Soldiers who stand guard or patrol in assault armour carry the weight of plates and pack on shoulders, hips and knees for hours. They need a passive leg exoskeleton: a frame worn outside the trousers, without motors or batteries, that leads this weight past the body to the ground while they stand with straight legs. It must not keep them from walking, kneeling, climbing or turning the trunk. One size has to fit all wearers. Leg length must be set with gloves on, without tools, while the frame is worn. It goes through hatches with its wearer, and works in rain, dust and mud.

It fits under an armour vest and onto a standard combat boot, about 310 mm long, with a sole 90 mm wide at the heel and 112 mm at the ball of the foot.

| Item | Target or limit |
|---|---|
| Yearly volume | 100 frames |
| Payload, standing upright | 400 N (40 kg) |
| Mass | at most 9 kg |
| Wearer | 1.60 to 1.90 m, up to 100 kg |
| Hip joint above ground | 870 to 990 mm |
| Shoulders above hip joints | 520 to 610 mm |
| Width across the wearer's hips | 320 to 370 mm |
| Leg length adjustable to within | 8 mm |
| Knee bend | at least 120° |
| Thigh raised forward / leg out sideways | at least 90° / 30° |
| Foot up / down | at least 40° / 35° |
| Trunk leaning to each side / turning each way | at least 10° / 25° |
| Back lengthening in a stoop | at least 50 mm |
| Overall width, legs together | at most 600 mm |
| Temperature | −30 to +50 °C |

## Design

**What the legs and back must hold**

In a step, one leg takes the whole 400 N and about 30 N of upper frame. Doubled for a step down, that is some 860 N. I design each straight leg for 1,000 N. The vest's weight lands on the shoulders, about 145 mm ahead of a spine that runs behind the wearer, so the spine also carries 400 N × 0.145 m = 58 N m.

**Where the load runs**

1. *One strut on the outer side of each leg.* A second strut inside would spread the bending, but two housings of 24 mm would put 48 mm of metal between the thighs. The path is shoulder supports and back plate, spine, pelvic frame, hip, thigh, knee, shin, ankle, and a stirrup under the heel.

2. *No forward hinge in the back.* Such a hinge would follow a bow, but it would hand the 58 N m to the wearer. The upper frame is stiff fore and aft and leans on the hip balls, which stand almost under the load.

**A knee that carries without a lock**

3. *Offset pins.* A lock could carry a bent knee, but at 60° the pins lie about 0.2 m off the load line: 1,000 N × 0.2 m = 200 N m, with a release at every step. Instead the pins lie 25 mm behind the line from hip to ankle, so load straightens the knee. The balance tips at atan(51/876) = 3.3° on each pin, 6.7° in all, and 6.2° with the leg at its longest. Beyond that the knee is free.

4. *Two pins, 42 mm apart.* One pin would be simpler, but at full bend two keep the links 39 mm further apart. Toothed bar ends, module 3, share the 135° equally. When the knee is straight, flat horns on the bars meet over a rubber bumper, right where the load line passes. At full bend a lobe on each bar lies on a post in the case, so no stop loads a tooth.

5. *Pressure on the pins.* Just off the stop, each 10 mm pin carries 1,000 N on two bushes 6 mm long: 1,000 / (2 × 10 × 6) = 8 MPa on average. The line from ball to ball passes 12 to 13 mm outboard of the bars' middle, so the bushes' edges carry more; that is to be tested.

**Hip and ankle**

6. *A ball plus one hinge.* Wide-angle rod ends give flexion, twist and lean in one small joint, but tilt only about 20°. The leg must go out 30°, so the hip rod end sits in a block that swings 35° on its own 8 mm pin. The ball lies 12 mm inboard of that pin, and load presses the block onto its upright stop.

7. *Studs.* The ball stands 18 mm off the bar. At the stud's 8.6 mm relief, 1,000 N × 19.6 mm over 62 mm³ gives 314 MPa, so the stud is hardened 42CrMo4.

8. *Bars.* The upper thigh bar is 24 × 12 mm in 7075. Across its M10 hole, 24 N m over 336 mm³ gives 71 MPa.

9. *Ankle beside the heel.* The ball is 25 mm above the floor and 18 mm outside its plate. If the tread ended at the plate, 400 N on the ball would need 400 × 18 / 64 = 113 N of the wearer's heel to keep the stirrup flat; with less, it would roll outward and could turn the ankle. So plate and tread reach 28 mm further out: 18 mm to below the ball, 25 mm × tan 15° = 7 mm for a leg planted 15° out, and 3 mm for the rubber's soft edge. The plate's ledge is 5 mm thick: 1,000 N at its edge, 25 mm from the root, over 208 mm³ gives 120 MPa. Its top is 10 mm above the floor, and the shin bar's prong comes no lower than 12 mm with the foot fully up and the ball fully tilted.

**Fitting one frame to all wearers**

10. *Length locks.* A friction clamp at µ = 0.15 on two faces would need 3.3 kN of squeeze. Two sprung pawls put 5 mm pins into notches at 10 mm pitch. Each pin takes 500 N, or 25 MPa in shear. Both loops must be pulled to free a bar, so one snagged loop releases nothing. The thigh sets 30 mm shorter to 50 longer, the shin 60 shorter to 20 longer.

11. *Pelvis.* Box-tube arms, 40 × 20 × 1.5 mm, slide on a milled beam and set each hip 20 mm in or out. With a hip fully out, 1,000 N × 136 mm over 1,745 mm³ gives 78 MPa of bending. The ball also lies 101 mm ahead of the tube's rear run, and that twist adds 47 MPa of shear: 113 MPa together.

12. *Spine.* A tube slides and turns on a post, on a bush and a guide band 255 mm apart, 195 at full lift. There the side forces are 58 / 0.195 = 300 N each, so 400 N still brings the tube down at friction up to about 0.65. A pin with two polyurethane buffers lets the spine sway.

**Making 100 a year**

- Bars, housings, hip bracket, swing blocks, knee case, ankle plates, beam and spine fittings: milled aluminium. The volume does not pay for forging or casting dies. Heights suit plate, and many pieces need only two set-ups.
- Covers, hip plates, back plate: laser-cut sheet. Stirrup and toe plate are also bent, so they are 5052, which takes the bend.
- Spine tube and post: drawn tube, sawn and turned.
- Cuffs and shin collars: nylon powder printing, which gives curves and ribs without a mould.
- Belt, pads, straps: cut fabric and foam.
- Bought: four M8 rod ends, polymer bushes, dowel pins, buffers, buckles, screws.
- Cables: eight 1.2 mm stainless wires from loops to pawls, in grooves under the back covers. There are no hoses or electrics.

**Assembly and service**

1. Press in the bushes. Set pins and toothed bars in the knee case, then close the plate and cover.
2. Lay liners and bars in the housings and close the covers. Fit pawls, springs and wires from the back, and close the back covers.
3. Screw the ankle rod ends in and the cuffs on. Build each foot and bolt it on.
4. Join arms, beam, belt and hip plates. Build the spine aside and screw it to the beam, then fit yoke, back plate and supports.
5. Fit the hip blocks and brackets, and bolt each leg to its hip ball. Proof-load each straight leg.

One nut at the hip ball frees a whole leg. With the cuffs off, the back covers unscrew to reach the locks.

**Check against the brief**

| Target | Verdict |
|---|---|
| 100 a year | Met: no piece needs a mould, and only foam pads need cutting dies |
| 400 N payload | To be tested on both legs: the metal stresses above stay under half of yield (about 240 MPa for 6061, 500 for 7075, 900 for 42CrMo4), but notches, preload and fatigue have to be worked out; not met on one leg until hip stops and thicker bars are in, as the stops' moment would bend the present bars |
| Mass 9 kg | Open: 1.6 + 1.1 + 2 × 2.57 = 7.8 kg by estimate, over my own budget of 6.8; whether the 1.2 kg left is enough for hip stops and thicker bars has to be worked out, then weighed |
| Wearer 1.60 to 1.90 m, 100 kg | Height met, by the hip and shoulder heights below; 100 kg to be tested: wearer, payload and frame, 1,460 N on the ball of one foot, give about 50 MPa in the toe plate if its treads bear at their inner edges, but about 150 if they bear evenly, and 5052-H32 yields at 160 or more |
| Hip height | Met: 853 to 1,013 mm |
| Shoulder height | Met: 506 to 626 mm |
| Hip width | Met: 306 to 386 mm between pads |
| Length while worn, to within 8 mm | Met: 10 mm steps, so within 5 mm; glove use to be tested |
| Knee 120° | Met: 135° |
| Thigh 90°, sideways 30° | Met: 120° and 35°; from about 100° the cuff presses on the belt |
| Foot 40° / 35° | Met: 45° / 40° |
| Trunk 10° / 25°, stoop 50 mm | Met: 15° / 30°, 60 mm |
| Width 600 mm | Met: about 533 mm with both hips fully out |
| Boot 90 / 112 mm | Met: 92 and 114 mm inside; for the 310 mm length the toe plate sets 164 to 180 mm ahead of the heel stirrup, to be tried on the boot |
| Under the vest, through hatches | To be tested: pad, back plate and spine collar with its screw head take about 54 mm between back and vest |
| −30 to +50 °C, mud | To be tested; the buffers stiffen in the cold, and joints are covered, not sealed |

Trade-offs I accept, save where I name a change (the model below still lacks the hip stops, the thicker leg bars and the stiffer or wider-set buffers):

- With the knee bent further than about 6°, the wearer's own leg carries the load.
- On one leg the load hangs up to 242 mm inboard of the hip ball. The wearer steadies up to 400 × 0.242 = 97 N m through belt and trunk. That can strain a back or throw a tired soldier, so before release for wear each hip needs a sprung stop against inward lean, and each leg thicker bars to take this moment: at 1,000 N, 242 − 24 = 218 N m over the upper thigh bar's 336 mm³ would be 649 MPa, and 7075 yields at about 500. The stop's stiffness, the load on pelvic arm, swing pin, thigh, knee and cuffs, and the added mass have to be worked out.
- With a leg planted further out than about 15°, the load passes outside the heel tread, and the wearer's heel has to keep the stirrup flat. A stone under the tread's outer edge can tip the boot inward; that is to be tested on rough ground. Both hazards stay open: the reach and edge of ledge and tread have to be worked out for them before release.
- The buffers right the spine with an estimated 3.4 N m a degree. Load at the top of the supports tips it with about 3.2 as worn, but 3.7 at the tallest setting, where the wearer holds the difference. That is a miss at the tallest and too close as worn, since heat softens the buffers: stiffer or wider-set ones have to go in.

design.py (build123d, millimetres) builds the pieces and their assembly, and ends with product, the parts list, where each made piece names the folder of its shop programs. Its other words: bodies: what moves as one, the first standing still; joins: how the copies of a body hold; joints: a tree, each at 0 in the pose drawn; stops: copies that meet at the end of a range; couples: gears, screws, belts and cables; springs: their two ends; cables: drawn only; order: each copy with the way it comes from, and how far; show: about six seconds of the product at work; stands: false if it is held, hung or bolted down; bends: pressed aside as the other moves; carries: the load of its use; yearly: how many are made in a year; spec: the ratings, loads, sizes and flows of such a product; tolerances: datums, sizes and fits that matter, by piece. Part 1 of 4:

FILE: design.py
"""Pack and armour bear on back plate and shoulder supports. The load runs down the spine, round the pelvic frame, and
through hip rod end, thigh, geared two-pin knee, shin and ankle rod end into a stirrup under each heel.
A straight leg carries it; a bent knee is free, and the wearer's own leg carries it then.
The spine sways sideways, turns and lengthens with the trunk. Fore and aft it is stiff, because the load lies 145 mm
ahead of it: the whole upper frame leans on the hip balls, which stand under the load.
Leg pieces are built with X forward, Y up the link and Z outward; waist pieces with X to the wearer's
right, Y forward and Z up from the hip balls; foot pieces with X forward and Z up from the floor."""
from collections import defaultdict
from math import acos, asin, atan2, cos, degrees, hypot, pi, radians, sin, tan

from build123d import *


# ---- Pose, degrees: side swing, hip lean, hip twist, hip flexion, knee; foot pitch, roll and heading
RIGHT, LEFT = 1, -1
PELVIS_PITCH = -1.5
LEG_POSE = {RIGHT: (0, 4, 4, 2.5, 116), LEFT: (0, -9, 0, 83, 120.5)}
FOOT_POSE = {RIGHT: (80, 2, -5), LEFT: (0, 0, -8)}
SOLE_BEND = {RIGHT: 25, LEFT: 0}

# ---- Ranges, from standing straight; lengths from the setting as worn
SWING_OUT = 35  # the hip block stands upright on its stop; the leg swings inward in its ball
HIP_BACK, HIP_FORWARD = 25, 120  # from about 100 on, the cuff presses the belt's soft front aside, which is drawn stiff
KNEE_RANGE = 135
ANKLE_DOWN, ANKLE_UP = 40, 45
BALL_TILT = 20
SOLE_RANGE = 35  # the toe plate lies under the ball of the foot, and turns half as far as the boot's toe
SPINE_SWAY, SPINE_TWIST, SPINE_LIFT = 15, 30, 60  # the back bends and turns to each side, and lengthens in stooping
THIGH_SHORTER, THIGH_LONGER = 30, 50
SHIN_SHORTER, SHIN_LONGER = 60, 20
BACK_SHORTER, BACK_LONGER = 40, 80  # the shoulder pads lie 506 to 626 over the hip balls, for wearers of 1.60 to 1.90 m
HIP_SETTING = 20  # each hip is set in or out by so much
LENGTH_STEP, OVERRUN = 10, 1  # from one setting to the next; from the last one to the stop

# ---- Skeleton
HIP_HALF = 225  # middle of the wearer to a hip plate, as set for hips 350 wide
THIGH, SHIN = 423, 453  # hip ball to upper knee pin; lower knee pin to ankle ball
THIGH_LEAD, SHIN_LEAD = 27, 30  # the links run ahead of the knee pins, so load straightens a knee that is bent up to 6 degrees
ANKLE_BACK = 6  # ankle ball behind the shin's middle line
ANKLE_HEIGHT = 25
BAR = 12  # thickness of all four bars
PLAY = 0.2  # of sliding bars and loose seats, a side
LEAD_IN, PRESS, SLIP = 0.4, 0.03, 0.05  # chamfer at a seat's mouth; a pin's hole is reamed under to hold it, over to let it slide in

# ---- Screws: ISO metric coarse, and M10 x 1 fine
PITCH = {3: 0.5, 4: 0.7, 5: 0.8, 6: 1.0, 8: 1.25, 10: 1.0}
CORE = {3: 2.5, 4: 3.3, 5: 4.2, 6: 5.0, 8: 6.8, 10: 9.0}
CLEAR = {3: 3.4, 4: 4.5, 5: 5.5, 6: 6.6, 8: 9.0}
KEY = {3: 2, 4: 2.5, 5: 3, 6: 4, 8: 5}
SINK = 2.24  # ISO 10642 head, in diameters

# ---- Wide-angle rod ends M8 and their studs; ball and race are those of ISO 12240-1 series G size 8, which tilts 21 degrees
BALL_D, BALL_W, BALL_BORE = 16, 11, 8
EYE_D, EYE_W = 22, 6
FEMALE_REACH, FEMALE_BODY, FEMALE_COLLAR, FEMALE_FLATS, FEMALE_DEPTH = 36, 12.5, 16, 14, 16
MALE_REACH, MALE_THREAD, MALE_SHANK_BORE = 42, 25, 8.5
STAND_OFF = 18  # ball centre to the face that its stud stands on
STUD_HEX, STUD_HEX_H, STUD_NECK, STUD_NECK_AT = 14, 4, 11.8, 8.5
STUD_ROOT, STUD_RELIEF_D, STUD_RELIEF_W, STUD_TIP = 11.6, 8.6, 1.6, 17
STUD_JOURNAL, STUD_CHAMFER, SPACER_H, SPACER_BORE = 7.97, 0.8, 2, 6.2

# ---- Hip bracket and swing block; heights from the hip ball, depths outward from the hip plate's back
BRACKET_W, BRACKET_TOP, BRACKET_FOOT, BRACKET_FACE, BRACKET_EDGE = 72, 151, 49, 18, 3
HIP_PLATE_W, HIP_PLATE_TOP, HIP_PLATE_T = 84, 165, 8
LOW_SCREWS = [(x, 61) for x in (-20, 20)]
TOP_SCREWS, TOP_SCREW_SEAT, TOP_SCREW_BORE = [(x, 143) for x in (-28, 28)], 12, 8
BAND_SCREWS = [(x, y) for x in (-27, 27) for y in (92, 112)]
HIP_WINDOW = [(11, 57, 4), (11, 72, 4), (33, 72, 4), (33, 84, 4), (20, 84, 4), (20, 120, 4), (33, 120, 4), (33, 136, 4), (21, 136, 4), (21, 147, 4)]
BRACKET_POCKET_X, BRACKET_POCKET_Y, BRACKET_POCKET_SIZE, BRACKET_SKIN = 19, 104, (26, 62), 2
RELIEF_D = 4.4  # round reliefs in the corners beside the lugs
SWING_Y, SWING_Z, SWING_PIN, SWING_PIN_L, PIN_SCREW_X = 35, 9, 8, 70, -4
SWING_BUSH, LUG_R, LUG_W = (8, 10, 7.5, 15), 8, 7  # bush: bore, outside, length, flange
FLANGE_T = 1
SWING_STOP, RAIL_FACE = 10.4, 6.5  # the bracket's underside and recess, from the swing pin
BLOCK_OUT, BLOCK_IN, BLOCK_DOWN, BLOCK_SKIN, BLOCK_CORNER = 11, 20.5, 14, 2.7, 4
BLOCK_STEP = (-3, -10)  # ahead and inboard of this the block is cut away for the raised thigh
BLOCK_CORE = BRACKET_W / 2 - LUG_W - FLANGE_T - PLAY / 2
BALL_BACK, BALL_IN, ROD_ANGLE = 45, 12, 45  # hip ball behind the bracket's middle, and inboard of the pin; slope of its shank
ROD_SEAT_L, ROD_GRIP, ROD_BOLT_L, ROD_BOLT_HOLE, ROD_HEAD_BORE = 19, 8, 20, 8.4, 14
COIL_WIRE, COIL_R, COIL_PITCH, COIL_TURNS, COIL_WOUND = 2, 5.75, 2.1, 8, 55  # swing spring, wound so many degrees on the stop
COIL_X, COIL_LEG, COIL_HOLE, COIL_POCKET = 3.5, 13.5, 2.2, (23, 15, 2.7)
COIL_L = COIL_TURNS * COIL_PITCH

# ---- Belt and pelvic frame: the corner centres are shared by arm, pad, belt and webbing
REAR_CORNER, FRONT_CORNER = (HIP_HALF - 92, -66), (HIP_HALF - 45, 54)
BELT_T, BELT_BOTTOM, BELT_TOP, BELT_START, BELT_END = 2, 46, 146, 122, 110
BELT_RISE, BELT_TAPER = 22, (2, 50)  # the lower edge rises round the front corner
ARM_H, ARM_D, ARM_WALL, ARM_Z, ARM_START, ARM_END, KEY_HOLE = 40, 20, 1.5, 102, 42, 48, 11  # box tube
BEAM_HALF, BEAM_SCREWS, BEAM_BORE, BEAM_BORE_Z, BEAM_BORE_L = 106, (72, 92), 13, 10, 84
BELT_PAD_T, BELT_PAD_H, HIP_PAD_T, HIP_PAD_L = 10, 80, 20, 114
SPACER_SIZE = (70, 36)
WEB_W, WEB_T, WEB_SLOT = 25, 1.2, (27, 4)  # 25 mm webbing and its slot
WEB_ROWS, WEB_SCREW_GAP, WEB_SPAN, WEB_ENDS = (81.5, 106.7, 131.9), 9, 50, (BELT_START + 2, BELT_END + 13)
WAIST_W, WAIST_T, WAIST_Z, WAIST_LAP, WAIST_TAIL = 50, 1.5, 120, 175, 110
BUCKLE_BAR, BUCKLE_RIM = 3, 5
BUCKLE_HOOK = (BUCKLE_BAR + WEB_T) / 2
WAIST_BUCKLE, CUFF_BUCKLE, BOOT_BUCKLE = 84, 60, 34

# ---- Sway hinge at the spine's foot; heights from its pin
SPINE_LEAN, SPINE_AT, SWAY_Z = 7, (-176.5, 160), -44
SWAY_PIN, SWAY_PIN_L, SWAY_PRESS, SWAY_BUSH = 10, 50, 0.02, (10, 12, 9, 18)
ROCKER_D, ROCKER_FLATS, ROCKER_BOTTOM, ROCKER_TOP, WING_Z, WING_FILLET = 34, 33, -14, 22, 12, 6.5
SWAY_BUFFER, BUFFER_X, BUFFER_SQUEEZE, SPIGOT_D = (8.5, 20, 32), 31, 1, 8  # ISO 10069-1 spring: bore, outside, free length
FOOT_W, FOOT_FLOOR, FOOT_LOBE, FOOT_THREAD = 40, 10, 22, 12
CHEEK_R, CHEEK_T, CHEEK_SEAT, KNOCK_OUT = 10, 11, 8.2, 6  # the rear cheek; its blind seat, and the hole that the pin is driven out by
FOOT_SCREWS = [(x, z) for x in (-14, 14) for z in (-11, 11)]

# ---- Back frame; heights along the spine
POST_D, POST_WALL, POST_JOURNAL, POST_TOP, POST_TAPER = 25.4, 2.1, 24.95, 258, 3  # 1 inch tube; turned h7 and hard anodised, the journal is 25 h9
TUBE_D, TUBE_WALL, SPINE_BUSH = 30, 1.5, (25, 28, 16, 35, 1.5)  # bush: bore, outside, length, flange and its thickness
BAND_W, BAND_T, BAND_LAND = 15, 1.5, 5  # the guide band, and the post's rim above it
LOAD_BUFFER, LOAD_WASHER = (25.4, 34, 4), (25, 35, 1)  # bore, outside, thickness; the washer is DIN 988
PLUG_HEAD, PLUG_L = 5, 11
RING_D, RING_FLAT, RING_FRONT, RING_BORE, RING_FILLET = 39, 18, 21, TUBE_D + 0.3, 6.5
RING_Z, RING_H, RING_BOSS, LIFT_SCREW, WINDOW_R = 168, 12, 10, 6, 3.2  # the collar, and its screw in the post's window
YOKE_Y, YOKE_H, YOKE_T = 306, 32, 7
BACK_T, BACK_PAD_T, BACK_HALF, BACK_PAD_HOLE = 2.5, 6, 100, 12
BACK_SHAPE = [(12, 79, 8), (22, 134, 12), (BACK_HALF, 152, 12), (BACK_HALF, 272, 20), (110, 288, 8), (110, 322, 8)]
BACK_WINDOW = [(17, 160, 8), (77, 168, 8), (77, 268, 8), (12, 268, 8)]
BACK_PAD_SHAPE = [(6, 215, 5), (6, 134, 4), (82, 148, 6), (82, 228, 6), (100, 228, 6), (114, 286, 20), (114, 326, 6), (60, 326, 6), (60, 272, 6), (24, 272, 6), (24, 326, 6)]
BACK_SLOT_AT, CHEST_SLOT_AT = (42, 282), (89, 192)
CHEST_HALF, CHEST_DEPTH, CHEST_CORNERS = 165, 245, (45, 75)
SHOULDER_X, SHOULDER_W, SHOULDER_T, SHOULDER_R, SHOULDER_WRAP, SHOULDER_CORNER = 100, 30, 6, 80, 120, 10
SHOULDER_FROM, SHOULDER_BEND, SHOULDER_TIP, SHOULDER_SCREWS = YOKE_Y - 18, YOKE_Y + 26, 20, (YOKE_Y - 9, YOKE_Y + 9)
SHOULDER_PAD_W, SHOULDER_PAD_T = 40, 10

# ---- Housings; Y runs up, with its zero at the hip ball, or at the lower knee pin
HOUSING_BACK, COVER_T, BACK_COVER_T, POCKET_FLOOR = 15, 2, 1, 9
LINK_BACK = HOUSING_BACK + BACK_COVER_T
CHANNEL_PLAY, LINER_T, LINER_L, LINER_RELIEF = 0.6, 3, 60, 3
CUFF_SCREW_X, COVER_THREAD = 9, 7.5
UPPER_BAR_W, UPPER_BAR_END = 24, -92
THIGH_SHAPE = [(18, -26, 2), (26, -112, 800), (26, -171, 1), (19, -171, 3.5), (19, -207, 3.5), (26, -207, 1), (26, -262, 500), (18.5, -332, 1)]
THIGH_SCREWS = [(17.5, -60), (22, -166), (22, -212), (18, -305)]
THIGH_HEAD_SCREW, THIGH_BAR_SCREWS = (0, -34), [(0, -52), (0, -80)]
THIGH_POCKETS = [[(16.3, -35, 4), (23.5, -112, 60), (23.5, -168, 4)], [(11, -170, 4), (11, -183, 4)], [(11, -195, 4), (11, -216, 4)],
                 [(4.5, -260, 4), (4.5, -274, 4)], [(22, -268, 4), (17, -322, 4)]]
THIGH_SLIT, THIGH_SLIT_DEPTH = (-278, -296), 2
THIGH_CHAMBER, THIGH_BACK_SCREWS = [(20.5, -97, 5), (22.5, -142, 5)], [(0, -30.5), (0, -327)]
THIGH_CUFF_Y, THIGH_LOCK_Y = -189, -258
TONGUE_END, TONGUE_R = -356, 10
THIGH_BAR_W, THIGH_BAR_TOP, LOBE_FROM, LOBE_SHOULDER = 28, -178, -366, -376
SLOT_W, SLOT_FLOOR, SLOT_END, SLOT_EDGE, WINDOW_FROM = 16, 4, -396, 1.5, -366
LOBE_POCKET = [(-14, -373, 5.5), (-35, -381, 5.5), (-35, -409, 5.5), (-14, -409, 5.5)]
GUIDE_Y, GUIDE_L, GUIDE_T = -305, 40, 6
SHIN_BAR_W, SHIN_BAR_END, SHIN_BAR_FLARE, SHIN_LOBE = 24, -143, -88, -31
SHIN_SHAPE = [(16.5, -104, 2), (24.5, -126, 25), (27, -170, 1), (18, -170, 3.5), (18, -203, 3.5), (26.5, -203, 1), (24, -251, 80), (16.5, -288, 2)]
SHIN_SCREWS = [(20, -128), (23, -165.5), (22.5, -207.5), (19, -255)]
SHIN_HEAD_SCREW, SHIN_BAR_SCREWS = (0, -120), [(-6, -134), (6, -134)]
SHIN_POCKETS, SHIN_BACK_SCREWS = [[(17, -113, 4), (22, -127, 20), (24, -167, 4)], [(20, -255, 4), (15.5, -279, 4)]], [(0, -108.5), (0, -283.5)]
SHIN_CUFF_Y, SHIN_LOCK_Y = -186.5, -245
LOWER_BAR_TOP, STOP_SCREW_Y, STOP_HEAD = -207, -214, 7
LOWER_BAR_POCKETS, LOWER_BAR_WALL = [(-222, -308, 10), (-314, -405, 16)], 4
EYE_GAP, PRONG_END, JAM_Y, JAM_L = 13, -451, -429, 20
COLLAR_L, COLLAR_WALL = 9, 2

# ---- Length locks: two pawls in a housing's back, each drawn out of the bar by a wire and a loop of its own
LOCK_PIN, LOCK_PIN_L, LOCK_NOTCH, LOCK_BITE, LOCK_REACH = 5, 12, 5.2, 2, 3.8  # the pin's axis lies so far inside the bar's edge; depth of a notch
PAWL_T, PAWL_PIN, PAWL_HEAD, PAWL_PIVOT, PAWL_SWING = 4, (-1, -24), 9, 6, 12  # the pin lies inboard of the pivot, so load draws it in
PAWL_SHAPE = [(3.5, -24), (5.5, -2, 0.5), (10.3, -2, 0.5), (10.3, 3, 1), (4, 3, 2), (0, 12.2, 2), (-7.5, 12.2, 0.5), (-7.5, 2.8, 1), (-5.5, 0, 2), (-5.5, -24)]
PAWL_SEAT, PAWL_WIRE, WIRE_HOLE = (-5, 7.5), (8, 3, -2), 1.5  # the spring's seat; the wire's arm, and the two ends of its hole
PAWL_SPRING_D, PAWL_SPRING_WIRE, THIGH_SPRING, SHIN_SPRING = 4, 0.6, (14, 19), (10, 14)  # coils and free length
LOCK_POCKET, LOCK_FLOOR = [(4.5, 39.5, 3.2), (11, 31, 3.2), (11, 16, 20), (8, -6, 3.2)], PAWL_T + 2 * PLAY - HOUSING_BACK  # from the bar's edge and the pin
WIRE_D, WIRE_X, WIRE_Z, WIRE_GROOVE, WIRE_STOP = 1.2, 14.5, LOCK_FLOOR - PLAY - PAWL_T / 2, 3.4, (3, 4)
THIGH_WIRE, SHIN_WIRE = [(24.3, -66), (24, -79), (19.5, -97), (WIRE_X, -165)], [(19, -102), (19, -108), (19, -125), (WIRE_X, -164)]  # from the ferrule to the groove
THIGH_LOOP_LEAN, SHIN_LOOP_LEAN = 11, 0
LOOP_W, LOOP_R, LOOP_CENTRE, FERRULE, FERRULE_GRIP = 10, 10.5, 31, (4.2, 6, 12), 4

# ---- Knee: the shield from the point where the gears roll, X toward its nose
MODULE, TEETH, PRESSURE, BACKLASH = 3, 14, 25, 0.2
PITCH_R = MODULE * TEETH / 2
TIP_R = PITCH_R + MODULE
GAPS, THIGH_FIRST_GAP, SHIN_FIRST_GAP = 5, -0.25, -0.75  # in pitches; half a pitch apart, so that they mesh
KNEE_PIN, KNEE_PIN_L, KNEE_BUSH = 10, 26, (10, 12, 6, 18)
PIN_POSITION = 0.02  # both pins go into case and plate at once
KNEE_GAP = BAR / 2 + FLANGE_T + PLAY / 2
CASE_T, KNEE_PLATE_T, LINING_T, LINING_INSET = 8, 4, 5, 1
SHIELD_BACK, SHIELD_CORNER, SHIELD_FLANK, SHIELD_NOSE = (-37, 30), (1, 68), (43, 43), 73
NOSE_R, NOSE_HALF, NOSE_THREAD, POST_FRONT = 50, 30, 11.5, -24.5
NOSE_SLIT, NOSE_SLIT_DEPTH = (8, 26), 2
NOSE_SCREW, RIM_SCREWS, SKIN_SCREWS = (54, 0), [(66, 0), (-29, 0)], [(-31, -26), (8, -60)]
LOBE, HEAD_HOLE_X, HEAD_HOLE_D = 13, 22, 20  # a bar's stop face behind its pin; a lightening hole ahead of it
PLATE_WINDOW = [(13, 48, 4), (13, -48, 4), (42, -30, 4), (42, 30, 4)]
CORNER_WINDOW = [(-24, 34, 3), (7, 34, 3), (7, 53, 3), (-2, 56, 3)]
RIM_NOTCH = [(16, 66), (13, 59, 1), (39, 42, 1), (44, 49)]
CASE_POCKET, CASE_SKIN = [(13, 3, 4.5), (42, 3, 4.5), (44, 33, 4.5), (2, 61, 8), (-26, 33, 4.5), (13, 33, 8)], 2.5
BUMPER_X, BUMPER_D, BUMPER_PROUD = 27, 6, 0.2

# ---- Cuffs: half of the flat back, corner radius, depth of the closed loop, radius of the strap's corner
THIGH_CUFF, SHIN_CUFF = (26, 58, 167, 48), (24, 40, 135, 30)  # the shin cuff lies under the greave
CUFF_T, CUFF_TAIL, CUFF_BAR, CUFF_PAD_T, CUFF_HOLE, PAD_HOLE = 4, 24, 10, 6, 6, 10  # tail, slot and pad are under the armour
CUFF_RIB, CUFF_RIB_H = 4.5, 8
CUFF_ROOT = 9  # the wall swells toward the leg, from CUFF_T at the slots to this at the housing
CUFF_EAR, CUFF_SPARE = 44, 32  # width of the shell at its slots; a strap's free end beyond its corner
STRAP_TAIL, TAIL_WRAP, PLY_GAP = 10, 55, 0.15  # a sewn end; how far round a free end lies; between two plies

# ---- Foot
SOLE_TOP = 11  # floor to the top of stirrup and toe plate
STIRRUP_T, STIRRUP_HALF, STIRRUP_R, STIRRUP_L = 6, 46, 9, 66
STRAP_SLOPE, STRAP_SLOT_AT, STIRRUP_SLOT = 36, (15, 54), (27, 4.5)
UPRIGHT = [(33, 20, 4), (25, 34, 3), (33.5, 41, 2), (10.5, 72, 3)]
ANKLE_PLATE_T, ANKLE_SHAPE = 12, [(27, SOLE_TOP - STIRRUP_T, 2), (31, 14, 3), (4.5, 52, 3)]
ANKLE_SCREWS = [(-16, 23), (16, 23), (0, 44)]
LEDGE, LEDGE_TOP, LEDGE_HALF, LEDGE_ROOT, LEDGE_CORNER = 28, 10, 25, 3, 5  # the ankle plate's reach under the ball; its top, from the floor, clears the tilted rod end and prong
TOE_X, TOE_L, TOE_T, TOE_HALF, TOE_R, TOE_EAR, TOE_SLOT_Z = 172, 36, 3, 57, 4, 31, 23.5
STRIP_W, STRIP_T, STRIP_BEND_X, STRIP_R, STRIP_OVER, STRIP_CORNER, STRIP_SETTING = 36, 2, 90, 120, 10, 6, 8
CLAMP_L, CLAMP_T, CLAMP_SCREWS, HEEL_CLAMP_X = 14, 3, [(0, y) for y in (-12, 0, 12)], 25
RECESS_W, RECESS_FROM, RECESS_CORNER = STRIP_W + 1, HEEL_CLAMP_X - STRIP_OVER - 1, 4.5  # for strip and clamp, under the stirrup and in the treads
STRIP_TOP, STRIP_STOCK = SOLE_TOP - TOE_T, "CR-coated two-ply polyester belting"
HEEL_LOOP, INSTEP_LOOP, TOE_LOOP = 42, 101, 56
HEEL_R, HEEL_FLAT, HEEL_BEND, BOOT_R, STIRRUP_RIM = 40, 6, 8, 22, 5.5
ANKLE_OUT = STIRRUP_HALF + STIRRUP_T + ANKLE_PLATE_T + STAND_OFF

UP, DOWN = (Align.CENTER, Align.CENTER, Align.MIN), (Align.CENTER, Align.CENTER, Align.MAX)


# ======================================================================== sketches and holes
def outline(corners):
    """A polygon through (x, y), or (x, y, radius) where the corner is rounded."""
    with BuildSketch() as shape:
        Polygon(*[c[:2] for c in corners], align=None)
        for x, y, *radius in corners:
            if radius:
                fillet(shape.vertices().sort_by_distance((x, y, 0))[0], radius[0])
    return shape.sketch


def both_sides(half):
    """The mirror image of a row of points, then the row itself."""
    return [(-x, *rest) for x, *rest in reversed(half)] + list(half)


def runs(path):
    """The straight runs (from, to, heading) of a strip drawn taut round posts (x, y, radius; + turns left)."""
    found = []
    for (x0, y0, r0), (x1, y1, r1) in zip(path, path[1:]):
        a = atan2(y1 - y0, x1 - x0) - asin((r1 - r0) / hypot(x1 - x0, y1 - y0))
        found.append((Vector(x0 + r0 * sin(a), y0 - r0 * cos(a)), Vector(x1 + r1 * sin(a), y1 - r1 * cos(a)), a))
    return found


def strip(path, thickness):
    """The section of a bent strip whose middle line follows path."""
    straight = runs(path)
    with BuildSketch() as section:
        with BuildLine():
            rims = []
            for off in (thickness / 2, -thickness / 2):
                ends = [[p + Vector(-sin(a), cos(a)) * off for p in (start, end)] for start, end, a in straight]
                for k, (start, end) in enumerate(ends):
                    Line(start, end)
                    if k + 1 < len(ends):
                        TangentArc(end, ends[k + 1][0], tangent=end - start)
                rims.append((ends[0][0], ends[-1][1]))
            for a, b in zip(*rims):
                Line(a, b)
        make_face()
    return section.sketch


def at_height(points, z, under=False):
    """Places on a face at height z that looks up, or down."""
    return [Pos(x, y, z) * Rot(180 * under, 0, 0) for x, y in points]


def drill(places, d, depth, lead_in=0.0):
    with Locations(*places):
        Cylinder(d / 2, depth, align=DOWN, mode=Mode.SUBTRACT)
        if lead_in:
            Cone(d / 2, d / 2 + lead_in, lead_in, align=DOWN, mode=Mode.SUBTRACT)


def tap_blind(places, size, depth):
    drill(places, size, depth)
    drill(places, CORE[size], depth + 3 * PITCH[size])


def countersink(places, size, depth):
    drill(places, CLEAR[size], depth, (SINK * size - CLEAR[size]) / 2)


def slot_between(y0, y1, width, x=0):
    with BuildSketch() as slot:
        with Locations((x, (y0 + y1) / 2)):
            SlotOverall(abs(y1 - y0), width, rotation=90)
    return slot.sketch


def layer(sketch, z0, z1, mode=Mode.ADD, plane=Plane.XY):
    """Adds or cuts a sketch from z0 to z1 over a plane."""
    extrude(plane.offset(z0) * sketch, amount=z1 - z0, dir=plane.z_dir, mode=mode)


def round_ends(builder, thickness, radius):
    """Rounds the four corners of a strip that has no holes yet."""
    fillet(builder.edges().filter_by(lambda edge: abs(edge.length - thickness) < 1e-4), radius)


def other_hand(part, about=Plane.XY):
    with BuildPart() as mirrored:
        add(part)
        mirror(about=about, mode=Mode.REPLACE)
    return mirrored.part


def sewn_eye(x, y, heading, hand, bar, bar_length, thickness=WEB_T):
    """The posts of a strap's end, folded round a bar at (x, y) and closed on itself. The strap leaves
    toward heading; hand is 1 where the fold turns left on the way there."""
    hook, bend = (bar + thickness) / 2, 2 * thickness
    along, across = Vector(1, 0).rotate(Axis.Z, heading), Vector(0, hand).rotate(Axis.Z, heading)
    tip = Vector(x, y) + along * (bar_length + STRAP_TAIL) + across * (thickness + PLY_GAP - hook)
    corner = Vector(x, y) + along * bar_length + across * (hook - bend)
    return [(tip.X, tip.Y, 0), (corner.X, corner.Y, hand * bend), (x, y, hand * hook)]


def backward(path):
    return [(x, y, -r) for x, y, r in reversed(path)]


def through_buckle(post, x, y, wrap=TAIL_WRAP, spare=WEB_T):
    """The posts of a strap from its last bend round a buckle's bar at (x, y), and back along itself.
    The strap is let out or drawn tight by that free end."""
    hand = 1 if post[2] > 0 else -1
    radius = abs(post[2]) + WEB_T + PLY_GAP
    tip = Vector(*post[:2]) + Vector(spare, hand * radius).rotate(Axis.Z, -hand * wrap)
    return [post, *backward(sewn_eye(x, y, 0, hand, BUCKLE_BAR, BUCKLE_RIM)[1:]), (*post[:2], -hand * radius), (tip.X, tip.Y, 0)]


def webbing(path, width=WEB_W, thickness=WEB_T):
    with BuildPart() as strap:
        extrude(strip(path, thickness), amount=width / 2, both=True)
    return strap.part


# ======================================================================== belt
def rear_post(half):
    return (*REAR_CORNER, half - REAR_CORNER[0])


def front_post(half):
    return (*FRONT_CORNER, half - FRONT_CORNER[0])


def back_of(half):
    return REAR_CORNER[1] - rear_post(half)[2]


def front_of(half):
    return FRONT_CORNER[1] + front_post(half)[2]


BELT_MID = HIP_HALF - BELT_T / 2
ARM_OUT = HIP_HALF - BELT_T
ARM_MID, ARM_IN = ARM_OUT - ARM_D / 2, ARM_OUT - ARM_D
PAD_MID = ARM_IN - BELT_PAD_T / 2
WEB_MID = HIP_HALF + WEB_T / 2
ARM_PATH = [(ARM_START, back_of(ARM_MID), 0), rear_post(ARM_MID), (ARM_MID, ARM_END, 0)]
BELT_PATH = [(BELT_START, back_of(BELT_MID), 0), rear_post(BELT_MID), front_post(BELT_MID), (BELT_END, front_of(BELT_MID), 0)]
BELT_PAD_PATH = [(ARM_START, back_of(PAD_MID), 0), rear_post(PAD_MID), (PAD_MID, FRONT_CORNER[1], 0)]
WEB_PATH = [
    (WEB_ENDS[0], back_of(WEB_MID), 0), rear_post(WEB_MID), (WEB_MID + 2 * WEB_T, -WEB_SPAN, -2 * WEB_T),
    *[(HIP_HALF + BRACKET_FACE - BRACKET_EDGE, k * (BRACKET_W / 2 - BRACKET_EDGE), BRACKET_EDGE + WEB_T / 2) for k in (-1, 1)],
    (WEB_MID + 2 * WEB_T, WEB_SPAN, -2 * WEB_T), front_post(WEB_MID), (WEB_ENDS[1], front_of(WEB_MID), 0),
]
WEB_SCREWS = [(0, z + k * WEB_SCREW_GAP / 2) for z in WEB_ROWS for k in (-1, 1)]
WAIST_Y, WAIST_HOOK = front_of(ARM_OUT), WAIST_BUCKLE / 2 - BUCKLE_RIM
WAIST_FOLD = (BUCKLE_BAR + WAIST_T) / 2
WAIST_PATH = [(WAIST_HOOK + WAIST_TAIL, WAIST_FOLD + WEB_T, 0), (WAIST_HOOK, 0, WAIST_FOLD), (WAIST_LAP, -WAIST_FOLD, 0)]  # from its free end
BEAM_H, BEAM_D, BEAM_BACK = ARM_H - 2 * (ARM_WALL + PLAY), ARM_D - 2 * (ARM_WALL + PLAY), back_of(ARM_OUT) + ARM_WALL


def hip_side(side):
    """A hip's own frame on the waist: Z outward from the hip plate's back, Y up."""
    return Location(Plane(origin=(side * HIP_HALF, 0, 0), x_dir=(0, side, 0), z_dir=(side, 0, 0)))


ARM_LEVEL = Pos(0, 0, ARM_Z)
ARM_HIP_HOLES = [hip_side(RIGHT) * Pos(0, -ARM_Z) * p for p in at_height(BAND_SCREWS, ARM_IN - HIP_HALF, True)]
ARM_WIDTH_HOLES = [Pos(x, back_of(ARM_OUT), 0) * Rot(90, 0, 0) for x in range(BEAM_SCREWS[0] - HIP_SETTING, BEAM_SCREWS[1] + HIP_SETTING + 1, LENGTH_STEP)]
BEAM_THREADS = at_height(both_sides([(x, 0) for x in BEAM_SCREWS]), BEAM_D)
BEAM_BORES = [Pos(k * BEAM_HALF, y, BEAM_D / 2) * Rot(0, k * 90, 0) for k in (-1, 1) for y in (-BEAM_BORE_Z, BEAM_BORE_Z)]
BEAM = ARM_LEVEL * Pos(0, BEAM_BACK, 0) * Rot(-90, 0, 0)  # the beam's own frame: Z forward from its back


def make_pelvic_arm():
    """Box tube inside the belt, from the beam round to one hip. Its row of holes sets the width; turned over, it serves the other side"""
    with BuildPart() as arm:
        extrude(strip(ARM_PATH, ARM_D), amount=ARM_H / 2, both=True)
        extrude(strip(ARM_PATH, ARM_D - 2 * ARM_WALL), amount=ARM_H / 2 - ARM_WALL, both=True, mode=Mode.SUBTRACT)
        drill(ARM_HIP_HOLES, CLEAR[5], ARM_D)
        drill(ARM_HIP_HOLES, KEY_HOLE, ARM_WALL)  # the screws go in here, and bear on the outer wall
        drill(ARM_WIDTH_HOLES, CLEAR[5], ARM_WALL)
    return arm.part


def make_pelvic_beam():
    """Carries the spine foot; both arms slide onto its ends"""
    with BuildPart() as beam:
        Box(2 * BEAM_HALF, BEAM_H, BEAM_D, align=UP)
        chamfer(beam.edges().filter_by(Axis.Z), 2 * LEAD_IN)
        drill(BEAM_BORES, BEAM_BORE, BEAM_BORE_L)
        drill(BEAM_THREADS, 5, BEAM_D)
        drill(at_height(FOOT_SCREWS, BEAM_D), CLEAR[5], BEAM_D)
    return beam.part


def make_right_belt():
    """Laminated nylon, with a window where metal bears on metal. Each half goes with its arm when the width is set."""
    radius = front_post(BELT_MID)[2]
    start, end = (Vector(FRONT_CORNER) + Vector(radius, 0).rotate(Axis.Z, a) for a in BELT_TAPER)
    chord = (end - start).length
    taper = outline([(0, BELT_BOTTOM), (chord, BELT_BOTTOM + BELT_RISE), (3 * chord, BELT_BOTTOM + BELT_RISE), (3 * chord, 0), (0, 0)])
    with BuildPart() as belt:
        layer(strip(BELT_PATH, BELT_T), BELT_BOTTOM, BELT_TOP)
        layer(taper, -3 * radius, radius, Mode.SUBTRACT, Plane(origin=start, x_dir=end - start, z_dir=(end - start).cross(Vector(0, 0, 1))))
        with BuildSketch(Plane.YZ.offset(HIP_HALF)):
            with Locations((0, ARM_Z)):
                RectangleRounded(SPACER_SIZE[0] + 1, SPACER_SIZE[1] + 1, 4)
        extrude(amount=-BELT_T, mode=Mode.SUBTRACT)
    return belt.part


def make_left_belt():
    return other_hand(make_right_belt(), Plane.YZ)


def make_belt_pad():
    with BuildPart() as pad:
        extrude(strip(BELT_PAD_PATH, BELT_PAD_T), amount=BELT_PAD_H / 2, both=True)
    return pad.part


def make_hip_pad():
    """Fills in over the hip bone, where the wearer is narrower than at the hip joints"""
    with BuildPart() as pad:
        with BuildSketch():
            RectangleRounded(HIP_PAD_L, BELT_PAD_H, HIP_PAD_T)
        extrude(amount=-HIP_PAD_T)
    return pad.part


def make_belt_webbing():
    """One row: sewn along the belt, and screwed down on the hip bracket."""
    with BuildPart() as row:
        extrude(strip(WEB_PATH, WEB_T), amount=WEB_W / 2, both=True)
        holes = [(0, k * WEB_SCREW_GAP / 2) for k in (-1, 1)]
        drill([hip_side(RIGHT) * p for p in at_height(holes, BRACKET_FACE + WEB_T)], CLEAR[3], WEB_T)
    return row.part


def make_waist_strap():
    return webbing(WAIST_PATH, WAIST_W, WAIST_T)


def make_belt_spacer():
    """Lies in the belt's window, so that the hip screws clamp no cloth"""
    with BuildPart() as spacer:
        with BuildSketch():
            with Locations((0, ARM_Z)):
                RectangleRounded(*SPACER_SIZE, 4)
                SlotOverall(SPACER_SIZE[0] / 2, SPACER_SIZE[1] / 2, mode=Mode.SUBTRACT)
        extrude(amount=-BELT_T)
        drill(at_height(BAND_SCREWS, 0), CLEAR[5], BELT_T)
    return spacer.part


# ======================================================================== back frame, under the vest
SPINE = Pos(0, *SPINE_AT) * Rot(-SPINE_LEAN, 0, 0)
SWAY = SPINE * Pos(0, 0, SWAY_Z)
FOOT_FACE = SWAY.inverse() * BEAM
FOOT_THREADS = [FOOT_FACE * p for p in at_height(FOOT_SCREWS, 0)]
FORK_HALF, FOOT_SEAT = ROCKER_FLATS / 2 + FLANGE_T + PLAY / 2, WING_Z + BUFFER_SQUEEZE - SWAY_BUFFER[2]
SPIGOT_TOP = WING_Z / cos(radians(SPINE_SWAY)) - (BUFFER_X + SPIGOT_D / 2) * tan(radians(SPINE_SWAY))
WASHER_Z = SWAY_Z + ROCKER_TOP + LOAD_BUFFER[2]
TUBE_FROM, TUBE_TO = WASHER_Z + LOAD_WASHER[2] + SPINE_BUSH[4], YOKE_Y + BACK_LONGER + YOKE_H / 2
POST_FROM, JOURNAL_TO = SWAY_Z + ROCKER_BOTTOM, TUBE_FROM + SPINE_BUSH[2] + SPINE_LIFT
BAND_D, BAND_FROM = TUBE_D - 2 * (TUBE_WALL + PLAY), POST_TOP - BAND_LAND - BAND_W
BAND_GROOVE = (BAND_D - 2 * BAND_T, BAND_FROM, BAND_FROM + BAND_W + PLAY)  # diameter, from, to
POST_PROFILE = [(POST_JOURNAL / 2 - LEAD_IN, POST_FROM), (POST_JOURNAL / 2, POST_FROM + 2 * LEAD_IN), (POST_JOURNAL / 2, JOURNAL_TO), (POST_D / 2, JOURNAL_TO + POST_TAPER)]
WINDOW_W = POST_D * sin(radians(SPINE_TWIST) + asin(LIFT_SCREW / POST_D))


def from_front(y, z=0, x=0):
    """A place on a face that looks forward, or backward where y is negative."""
    return Pos(x, y, z) * Rot(-90 if y > 0 else 90, 0, 0)


BACK_SETTINGS = range(-BACK_SHORTER, BACK_LONGER + 1, LENGTH_STEP)
TUBE_HOLES = [Pos(TUBE_D / 2, 0, YOKE_Y + k) * Rot(0, 90, 0) for k in BACK_SETTINGS]
TUBE_STOP_HOLE, POST_PIN_HOLE, ROCKER_PIN_HOLE = from_front(-TUBE_D / 2, RING_Z), from_front(POST_JOURNAL / 2, SWAY_Z), from_front(ROCKER_FLATS / 2)
YOKE_BOLT_HOLE = Pos(RING_FLAT, 0, 0) * Rot(0, 90, 0)
RING_THREADS, RING_WALL = {5: from_front(RING_FRONT), LIFT_SCREW: from_front(-RING_FRONT)}, RING_FRONT - TUBE_D / 2 + TUBE_WALL
SHOULDER_HOLES = [(x, y) for x in (-SHOULDER_X, SHOULDER_X) for y in SHOULDER_SCREWS]
YOKE_HOLES = [from_front(RING_FRONT, y - YOKE_Y, x) for x, y in SHOULDER_HOLES]
BACK_HOLES = [(0, RING_Z - k) for k in BACK_SETTINGS] + SHOULDER_HOLES
CHEST_EYE = CHEST_SLOT_AT[0] + WEB_SLOT[1] / 2
CHEST_PATH = [
    *sewn_eye(CHEST_EYE, BACK_T / 2, 0, 1, BACK_T, BACK_HALF - CHEST_EYE),
    (CHEST_HALF - CHEST_CORNERS[0], CHEST_CORNERS[0] - WEB_T / 2, CHEST_CORNERS[0]),
    *through_buckle((CHEST_HALF - CHEST_CORNERS[1], CHEST_DEPTH - CHEST_CORNERS[1], CHEST_CORNERS[1]), WAIST_HOOK, CHEST_DEPTH + BUCKLE_HOOK),
]


def over_shoulder(inside, start, tip):
    """A path up the back and over the shoulder, so far inside the support's middle line."""
    radius, centre = SHOULDER_R - inside, Vector(SHOULDER_R - SHOULDER_T / 2, SHOULDER_BEND)
    end = centre + Vector(-radius, tip).rotate(Axis.Z, -SHOULDER_WRAP)
    return [(centre.X - radius, start, 0), (centre.X, centre.Y, -radius), (end.X, end.Y, 0)]


SHOULDER_PATH = over_shoulder(0, SHOULDER_FROM, SHOULDER_TIP)
SHOULDER_PAD_PATH = over_shoulder((SHOULDER_T + SHOULDER_PAD_T) / 2, SHOULDER_BEND - 2, SHOULDER_TIP)


def make_spine_foot():
    """A fork that bolts to the beam, which shuts its pin in. The two spigots guide the buffers, and end the sway."""
    bottom, rear = FOOT_SEAT - FOOT_FLOOR, -FORK_HALF - CHEEK_T
    with BuildPart() as foot:
        with BuildSketch(Plane.XY.offset(bottom)):
            add(outline(both_sides([(CHEEK_R, rear, 3), (CHEEK_R, -FOOT_LOBE / 2, 8.5), (BUFFER_X, -FOOT_LOBE / 2), (BUFFER_X, FOOT_LOBE / 2),
                                    (FOOT_W / 2, FOOT_LOBE / 2, 8.5), (FOOT_W / 2, FOOT_W)])))
            SlotCenterToCenter(2 * BUFFER_X, FOOT_LOBE)
        extrude(amount=CHEEK_R - bottom, dir=(0, 0, 1))
        split(bisect_by=Plane(FOOT_FACE), keep=Keep.BOTTOM)
        with Locations((0, 0, FOOT_SEAT)):
            Box(4 * BUFFER_X, 2 * FORK_HALF, CHEEK_R - FOOT_SEAT, align=UP, mode=Mode.SUBTRACT)
        with Locations(*both_sides([(BUFFER_X, 0, FOOT_SEAT)])):
            Cylinder(SPIGOT_D / 2, SPIGOT_TOP - FOOT_SEAT, align=UP)
        drill([from_front(FOOT_W)], SWAY_BUSH[1], FOOT_W + FORK_HALF + CHEEK_SEAT)
        drill([from_front(rear)], KNOCK_OUT, CHEEK_T)
        tap_blind(FOOT_THREADS, 5, FOOT_THREAD)
    return foot.part


def make_spine_rocker():
    """Holds the post on the sway pin."""
    with BuildPart() as rocker:
        with BuildSketch(Plane.XY.offset(WING_Z)) as plan:
            Circle(ROCKER_D / 2)
            SlotCenterToCenter(2 * BUFFER_X, SWAY_BUFFER[1])
            fillet([v for v in plan.vertices() if abs(v.X) < ROCKER_D / 2], WING_FILLET)
        extrude(amount=ROCKER_TOP - WING_Z)
        with Locations((0, 0, WING_Z)):
            Cylinder(ROCKER_D / 2, WING_Z - ROCKER_BOTTOM, align=DOWN)
        Box(4 * BUFFER_X, ROCKER_FLATS, 4 * ROCKER_TOP, mode=Mode.INTERSECT)
        drill([Pos(0, 0, ROCKER_TOP)], SPINE_BUSH[0], ROCKER_TOP - ROCKER_BOTTOM)
        drill([ROCKER_PIN_HOLE], SWAY_PIN - SWAY_PRESS, ROCKER_FLATS)
    return rocker.part


def make_spine_post():
    """The tube's bush runs on its journal, and its guide band in the tube, 255 apart and 195 at full lift: the slide is free up to a friction of 0.65.
    Its window ends lift and twist. Water that gets into the spine leaves through its bore."""
    bore, (groove, low, high) = POST_D / 2 - POST_WALL, BAND_GROOVE
    with BuildPart() as post:
        revolve(Plane.XZ * outline([
            (bore, POST_FROM), *POST_PROFILE, (POST_D / 2, low), (groove / 2, low), (groove / 2, high), (POST_D / 2, high), (POST_D / 2, POST_TOP), (bore, POST_TOP),
        ]), Axis.Z)
        with BuildSketch(Plane.XZ):
            with Locations((0, RING_Z + (SPINE_LIFT - LOAD_BUFFER[2]) / 2)):
                RectangleRounded(WINDOW_W, SPINE_LIFT + LIFT_SCREW + LOAD_BUFFER[2], WINDOW_R)
        extrude(amount=POST_D, mode=Mode.SUBTRACT)
        drill([POST_PIN_HOLE], SWAY_PIN + PLAY, POST_D)
    return post.part


def make_load_buffer():
    """The load stands on it, and comes down on it after a lift."""
    return washer(*LOAD_BUFFER)


def make_spine_tube():
    """Covers the post, mouth down. Its row of holes, above the post's end, sets the height of the back and leaves the whole lift."""
    with BuildPart() as tube:
        with BuildSketch(Plane.XY.offset(TUBE_FROM)):
            Circle(TUBE_D / 2)
            Circle(TUBE_D / 2 - TUBE_WALL, mode=Mode.SUBTRACT)
        extrude(amount=TUBE_TO - TUBE_FROM)
        drill(at_height([(0, 0)], TUBE_FROM, True), SPINE_BUSH[1], SPINE_BUSH[2], LEAD_IN)
        drill(TUBE_HOLES, CLEAR[5], TUBE_D)
        drill([TUBE_STOP_HOLE], LIFT_SCREW + PLAY, TUBE_D / 2)
    return tube.part


def make_spine_collar():
    """Holds the back plate by the screw in its front. The screw in its rear pins it to the tube, and reaches into the post's window."""
    with BuildPart() as collar:
        with BuildSketch():
            RectangleRounded(2 * RING_FLAT, 2 * RING_FRONT, RING_FLAT - RING_BOSS / 2)
        extrude(amount=RING_H / 2, both=True)
        drill([Pos(0, 0, RING_H / 2)], RING_BORE, RING_H)
        for size, place in RING_THREADS.items():
            drill([place], size, RING_WALL)
    return collar.part


def make_shoulder_yoke():
    """Leads the weight and the moment of both shoulder supports into the spine tube, at the hole that its bolt is put through."""
    arm = RING_FRONT - YOKE_T
    with BuildPart() as yoke:
        with BuildSketch() as plan:
            Circle(RING_D / 2)
            Rectangle(2 * RING_FLAT, RING_D + 1, mode=Mode.INTERSECT)
            Rectangle(2 * RING_FLAT, RING_FRONT, align=(Align.CENTER, Align.MIN))
            with Locations((0, arm + YOKE_T / 2)):
                RectangleRounded(2 * SHOULDER_X + SHOULDER_W, YOKE_T, 1)
            fillet([v for v in plan.vertices() if abs(v.Y - arm) < 0.01 and abs(v.X) < RING_D], RING_FILLET)
        extrude(amount=YOKE_H / 2, both=True)
        drill([Pos(0, 0, YOKE_H / 2)], RING_BORE, YOKE_H)
        drill([YOKE_BOLT_HOLE], CLEAR[5], 2 * RING_FLAT)
        drill(YOKE_HOLES, CLEAR[5], YOKE_T)
    return yoke.part


def make_back_plate():
    """The straps of vest and pack go through its upper slots and round the yoke; the chest strap is sewn into the side slots.
    Its row of holes meets the collar at each height of the back."""
    with BuildPart() as plate:
        with BuildSketch():
            add(outline(both_sides(BACK_SHAPE)))
            for k in (1, -1):
                add(outline([(k * x, y, r) for x, y, r in BACK_WINDOW]), mode=Mode.SUBTRACT)
            with Locations(*both_sides([BACK_SLOT_AT])):
                RectangleRounded(*WEB_SLOT, 1, mode=Mode.SUBTRACT)
            with Locations(*both_sides([CHEST_SLOT_AT])):
                RectangleRounded(WEB_SLOT[1], WAIST_W + 2, 1, mode=Mode.SUBTRACT)
        extrude(amount=BACK_T)
        drill(at_height(BACK_HOLES, BACK_T), CLEAR[5], BACK_T)
    return plate.part


def make_back_pad():
    """Notched, so that the row of holes, all four slots and the straps in them lie free."""
    with BuildPart() as pad:
        extrude(outline(both_sides(BACK_PAD_SHAPE)), amount=BACK_PAD_T, dir=(0, 0, 1))
        drill(at_height(SHOULDER_HOLES, BACK_PAD_T), BACK_PAD_HOLE, BACK_PAD_T)
    return pad.part


def make_chest_strap():
    """Holds the back frame to the wearer against the backward pull of a pack."""
    return webbing(CHEST_PATH, WAIST_W)


SHOULDER_DRILLED = [Pos(0, y, 0) * Rot(0, 90, 0) for y in SHOULDER_SCREWS]


def make_shoulder_support():
    """Lies under the vest's shoulder strap and takes its weight."""
    with BuildPart() as support:
        extrude(strip(SHOULDER_PATH, SHOULDER_T), amount=SHOULDER_W / 2, both=True)
        round_ends(support, SHOULDER_T, SHOULDER_CORNER)
        drill(SHOULDER_DRILLED, CLEAR[5], SHOULDER_T)
    return support.part


def make_shoulder_pad():
    with BuildPart() as pad:
        extrude(strip(SHOULDER_PAD_PATH, SHOULDER_PAD_T), amount=SHOULDER_PAD_W / 2, both=True)
        round_ends(pad, SHOULDER_PAD_T, SHOULDER_CORNER)
    return pad.part


# ======================================================================== hip
ACROSS = Plane(origin=(0, 0, 0), x_dir=(0, 0, 1), z_dir=(-1, 0, 0))  # sketches of (depth, height)
SWING_ENDS = [Pos(k * BRACKET_W / 2, SWING_Y, SWING_Z) * Rot(0, k * 90, 0) for k in (-1, 1)]
ROD_SEAT = Pos(-BALL_BACK, -SWING_Y, -BALL_IN) * Rot(0, 0, -ROD_ANGLE) * Pos(0, FEMALE_REACH, 0) * Rot(90, 0, 0)
ROD_HEAD = ROD_SEAT * Pos(0, 0, -ROD_GRIP) * Rot(180, 0, 0)

BRACKET_LEG_HOLES = [Pos(k * COIL_X, SWING_Y + SWING_STOP, SWING_Z - COIL_R) * Rot(90, 0, 0) for k in (-1, 1)]
BLOCK_LEG_HOLE = Pos(COIL_X + COIL_L, -BLOCK_DOWN, -COIL_R) * Rot(90, 0, 0)
PIN_SCREW = Pos(PIN_SCREW_X, -BLOCK_DOWN, 0) * Rot(90, 0, 0)


def make_hip_plate():
    half = HIP_PLATE_W / 2
    with BuildPart() as plate:
        with BuildSketch():
            add(outline(both_sides([(half, BRACKET_FOOT, 3), (half, HIP_PLATE_TOP - 6, 3), (half - 8, HIP_PLATE_TOP, 3)])))
            add(outline(both_sides(HIP_WINDOW)), mode=Mode.SUBTRACT)
        extrude(amount=HIP_PLATE_T)
        for points, size in ((LOW_SCREWS, 8), (TOP_SCREWS, 4), (BAND_SCREWS, 5)):
            drill(at_height(points, HIP_PLATE_T), size, HIP_PLATE_T)
    return plate.part


def make_hip_bracket():
    """Its two lugs carry the swing pin, and its underside is the stop both ways."""
    half, under = BRACKET_W / 2, SWING_Y + SWING_STOP
    back, slope = SWING_Z - LUG_R, radians(SWING_OUT)
    touch = (SWING_Z + LUG_R * cos(slope), SWING_Y + LUG_R * sin(slope))
    neck = touch[0] - (BRACKET_FOOT - touch[1]) * tan(slope)
    # Room for the block's skin as it swings out
    relief = outline([touch, (neck, BRACKET_FOOT, 2.5), (BRACKET_FACE, BRACKET_FOOT), (BRACKET_FACE, touch[1])])
    with BuildPart() as bracket:
        layer(outline(both_sides([(half, BRACKET_FOOT), (half, BRACKET_TOP, 5)])), HIP_PLATE_T, BRACKET_FACE)
        face_edges = bracket.faces().sort_by(Axis.Z)[-1].edges()
        fillet([e for e in face_edges if e.center().Y > BRACKET_FOOT], BRACKET_EDGE)
        layer(outline([(back, under), (SWING_Z + RAIL_FACE, under), (SWING_Z + RAIL_FACE, BRACKET_FOOT), (back, BRACKET_FOOT)]), -half, half, plane=ACROSS)
        with BuildSketch(mode=Mode.PRIVATE) as lug:
            with Locations((SWING_Z, SWING_Y)):
                Circle(LUG_R)
            add(outline([(back, SWING_Y), touch, (neck, BRACKET_FOOT), (back, BRACKET_FOOT)]))
        for x0, x1 in ((-half, LUG_W - half), (half - LUG_W, half)):
            layer(lug.sketch, x0, x1, plane=ACROSS)
            layer(relief, x0, x1, Mode.SUBTRACT, ACROSS)
        with BuildSketch(Plane.XY.offset(HIP_PLATE_T)):
            with Locations(*both_sides([(BRACKET_POCKET_X, BRACKET_POCKET_Y)])):
                RectangleRounded(*BRACKET_POCKET_SIZE, 5.5)
        extrude(amount=BRACKET_FACE - HIP_PLATE_T - BRACKET_SKIN, mode=Mode.SUBTRACT)
        thick = BRACKET_FACE - HIP_PLATE_T
        drill(at_height(both_sides([(half - LUG_W - RELIEF_D / 2, under)]), BRACKET_FACE), RELIEF_D, BRACKET_FACE)  # corner reliefs
        drill(SWING_ENDS, SWING_BUSH[1], LUG_W)
        drill(BRACKET_LEG_HOLES, COIL_HOLE, BRACKET_FOOT - under)  # for the right spring's leg, or the left one's
        countersink(at_height(LOW_SCREWS, BRACKET_FACE), 8, thick)
        drill(at_height(TOP_SCREWS, BRACKET_FACE), CLEAR[4], thick)
        drill(at_height(TOP_SCREWS, BRACKET_FACE), TOP_SCREW_BORE, BRACKET_FACE - TOP_SCREW_SEAT)
        drill(at_height(WEB_SCREWS, BRACKET_FACE), 3, thick)
    return bracket.part


def make_right_swing_block():
    """Swings outward on its pin. Its spring keeps it on the upright stop while the leg hangs; the ball lies inboard
    of the pin, so load presses it on the same stop."""
    def stop_face(z, angle):
        return (z, (SWING_STOP - z * sin(radians(angle))) / cos(radians(angle)))

    half = BRACKET_W / 2
    section = outline([
        (-BLOCK_IN, -BLOCK_DOWN), (BLOCK_OUT, -BLOCK_DOWN), stop_face(BLOCK_OUT, SWING_OUT), stop_face(7, SWING_OUT),
        stop_face(-2, 0), stop_face(-BLOCK_IN, 0),
    ])
    with BuildPart() as block:
        layer(section, -half, half, plane=ACROSS)
        fillet(block.edges().filter_by(Axis.Z).group_by(Axis.Y)[0], BLOCK_CORNER)
        for x0, x1 in ((-half, -BLOCK_CORE), (BLOCK_CORE, half)):
            layer(outline([(x0, -SWING_Y), (x1, -SWING_Y), (x1, SWING_Y), (x0, SWING_Y)]), -BLOCK_IN, BLOCK_OUT - BLOCK_SKIN, Mode.SUBTRACT)
        with Locations((BLOCK_STEP[0], 0, BLOCK_STEP[1])):
            Box(BRACKET_W, BRACKET_W, BLOCK_IN, align=(Align.MIN, Align.CENTER, Align.MAX), mode=Mode.SUBTRACT)
        with BuildSketch(Plane.XZ.offset(COIL_POCKET[1] / 2)):
            with Locations((COIL_X + COIL_L / 2, 0)):
                RectangleRounded(*COIL_POCKET)
        extrude(amount=-SWING_Y, mode=Mode.SUBTRACT)
        drill([Pos(BLOCK_CORE, 0, 0) * Rot(0, 90, 0)], SWING_PIN + SLIP, 2 * BLOCK_CORE, LEAD_IN)
        drill([BLOCK_LEG_HOLE], COIL_HOLE, BLOCK_DOWN)
        drill([PIN_SCREW], 4, BLOCK_DOWN)  # a set screw holds the pin
        with BuildSketch(Plane(ROD_SEAT)):  # takes the rod end's flats, and keeps its eye upright
            RectangleRounded(ROD_SEAT_L, FEMALE_FLATS + PLAY, 3.3)
        extrude(amount=ROD_SEAT_L, mode=Mode.SUBTRACT)
        drill([ROD_HEAD * Pos(0, 0, SWING_Y)], ROD_HEAD_BORE, SWING_Y)
        drill([ROD_SEAT], ROD_BOLT_HOLE, ROD_GRIP)
    return block.part


def make_left_swing_block():
    return other_hand(make_right_swing_block())


def make_right_swing_spring():
    """Torsion spring on the swing pin, one leg in the bracket and one in the block: 0.5 N m on the stop"""
    with BuildPart() as spring:
        with BuildSketch(Plane.YZ.offset(COIL_X - COIL_WIRE / 2 - SLIP)):
            Circle(COIL_R + COIL_WIRE / 2 + SLIP)
            Circle(COIL_R - COIL_WIRE / 2 - SLIP, mode=Mode.SUBTRACT)
        extrude(amount=COIL_L + COIL_WIRE + 2 * SLIP)
        with Locations(Pos(COIL_X, 0, -COIL_R) * Rot(-90, 0, 0), Pos(COIL_X + COIL_L, 0, -COIL_R) * Rot(90, 0, 0)):
            Cylinder(COIL_WIRE / 2, COIL_LEG, align=UP)
    return spring.part


def make_left_swing_spring():
    return other_hand(make_right_swing_spring())


# Half sections of the ball stud, (radius, z) from each end to the hexagon: M6 and journal; M10 x 1 and its relief
JOURNAL_END, STUD_FOOT = BALL_W / 2 - 1, -STAND_OFF - STUD_ROOT
STUD_BALL_END = [
    (3 - STUD_CHAMFER, STUD_TIP), (3, STUD_TIP - STUD_CHAMFER), (3, JOURNAL_END + LEAD_IN), (STUD_JOURNAL / 2 - LEAD_IN, JOURNAL_END + LEAD_IN),
    (STUD_JOURNAL / 2, JOURNAL_END), (STUD_JOURNAL / 2, -BALL_W / 2), (STUD_NECK / 2, -BALL_W / 2), (STUD_NECK / 2, -STUD_NECK_AT),
    (STUD_HEX / 2 - 0.5, STUD_HEX_H - STAND_OFF),
]
STUD_ROOT_END = [
    (5 - STUD_CHAMFER, STUD_FOOT), (5, STUD_FOOT + STUD_CHAMFER), (5, -STAND_OFF - STUD_RELIEF_W),
    (STUD_RELIEF_D / 2, -STAND_OFF - STUD_RELIEF_W), (STUD_RELIEF_D / 2, -STAND_OFF),
]


def make_ball_stud():
    """Carries a rod end's ball at its origin. Neck and spacer cover the ball's whole faces, and keep its edges out of the liner."""
    with BuildPart() as stud:
        revolve(Plane.XZ * outline([(0, STUD_FOOT), *STUD_ROOT_END, *reversed(STUD_BALL_END), (0, STUD_TIP)]), Axis.Z)
        with BuildSketch(Plane.XY.offset(-STAND_OFF)):
            RegularPolygon(STUD_HEX / 2, 6, major_radius=False)
        extrude(amount=STUD_HEX_H)
    return stud.part


def make_ball_spacer():
    with BuildPart() as spacer:
        Cylinder(STUD_NECK / 2, SPACER_H, align=UP)
        drill([Pos(0, 0, SPACER_H)], SPACER_BORE, SPACER_H)
    return spacer.part


# ======================================================================== thigh and shin
SLIDE_FLOOR = -BAR / 2 - 2 * PLAY
THIGH_RACK = [THIGH_LOCK_Y + k for k in range(-THIGH_SHORTER, THIGH_LONGER + 1, LENGTH_STEP)]
SHIN_RACK = [SHIN_LOCK_Y + k for k in range(-SHIN_SHORTER, SHIN_LONGER + 1, LENGTH_STEP)]
THIGH_SLIDE, SHIN_SLIDE = [-THIGH_SHORTER - OVERRUN, THIGH_LONGER + OVERRUN], [-SHIN_SHORTER - OVERRUN, SHIN_LONGER + OVERRUN]
SLOT_FROM = GUIDE_Y + GUIDE_L / 2 + THIGH_SLIDE[1]


def liner_corners(bar_w, liner_y):
    """The corners of both liner seats, which are drilled out so that a square liner goes in."""
    return both_sides([(bar_w / 2 + PLAY + LINER_T, liner_y + k * (LINER_L / 2 + PLAY)) for k in (1, -1)])


def pawl_pivot(bar_w, lock_y):
    return (bar_w / 2 - LOCK_BITE - PAWL_PIN[0], lock_y - PAWL_PIN[1])
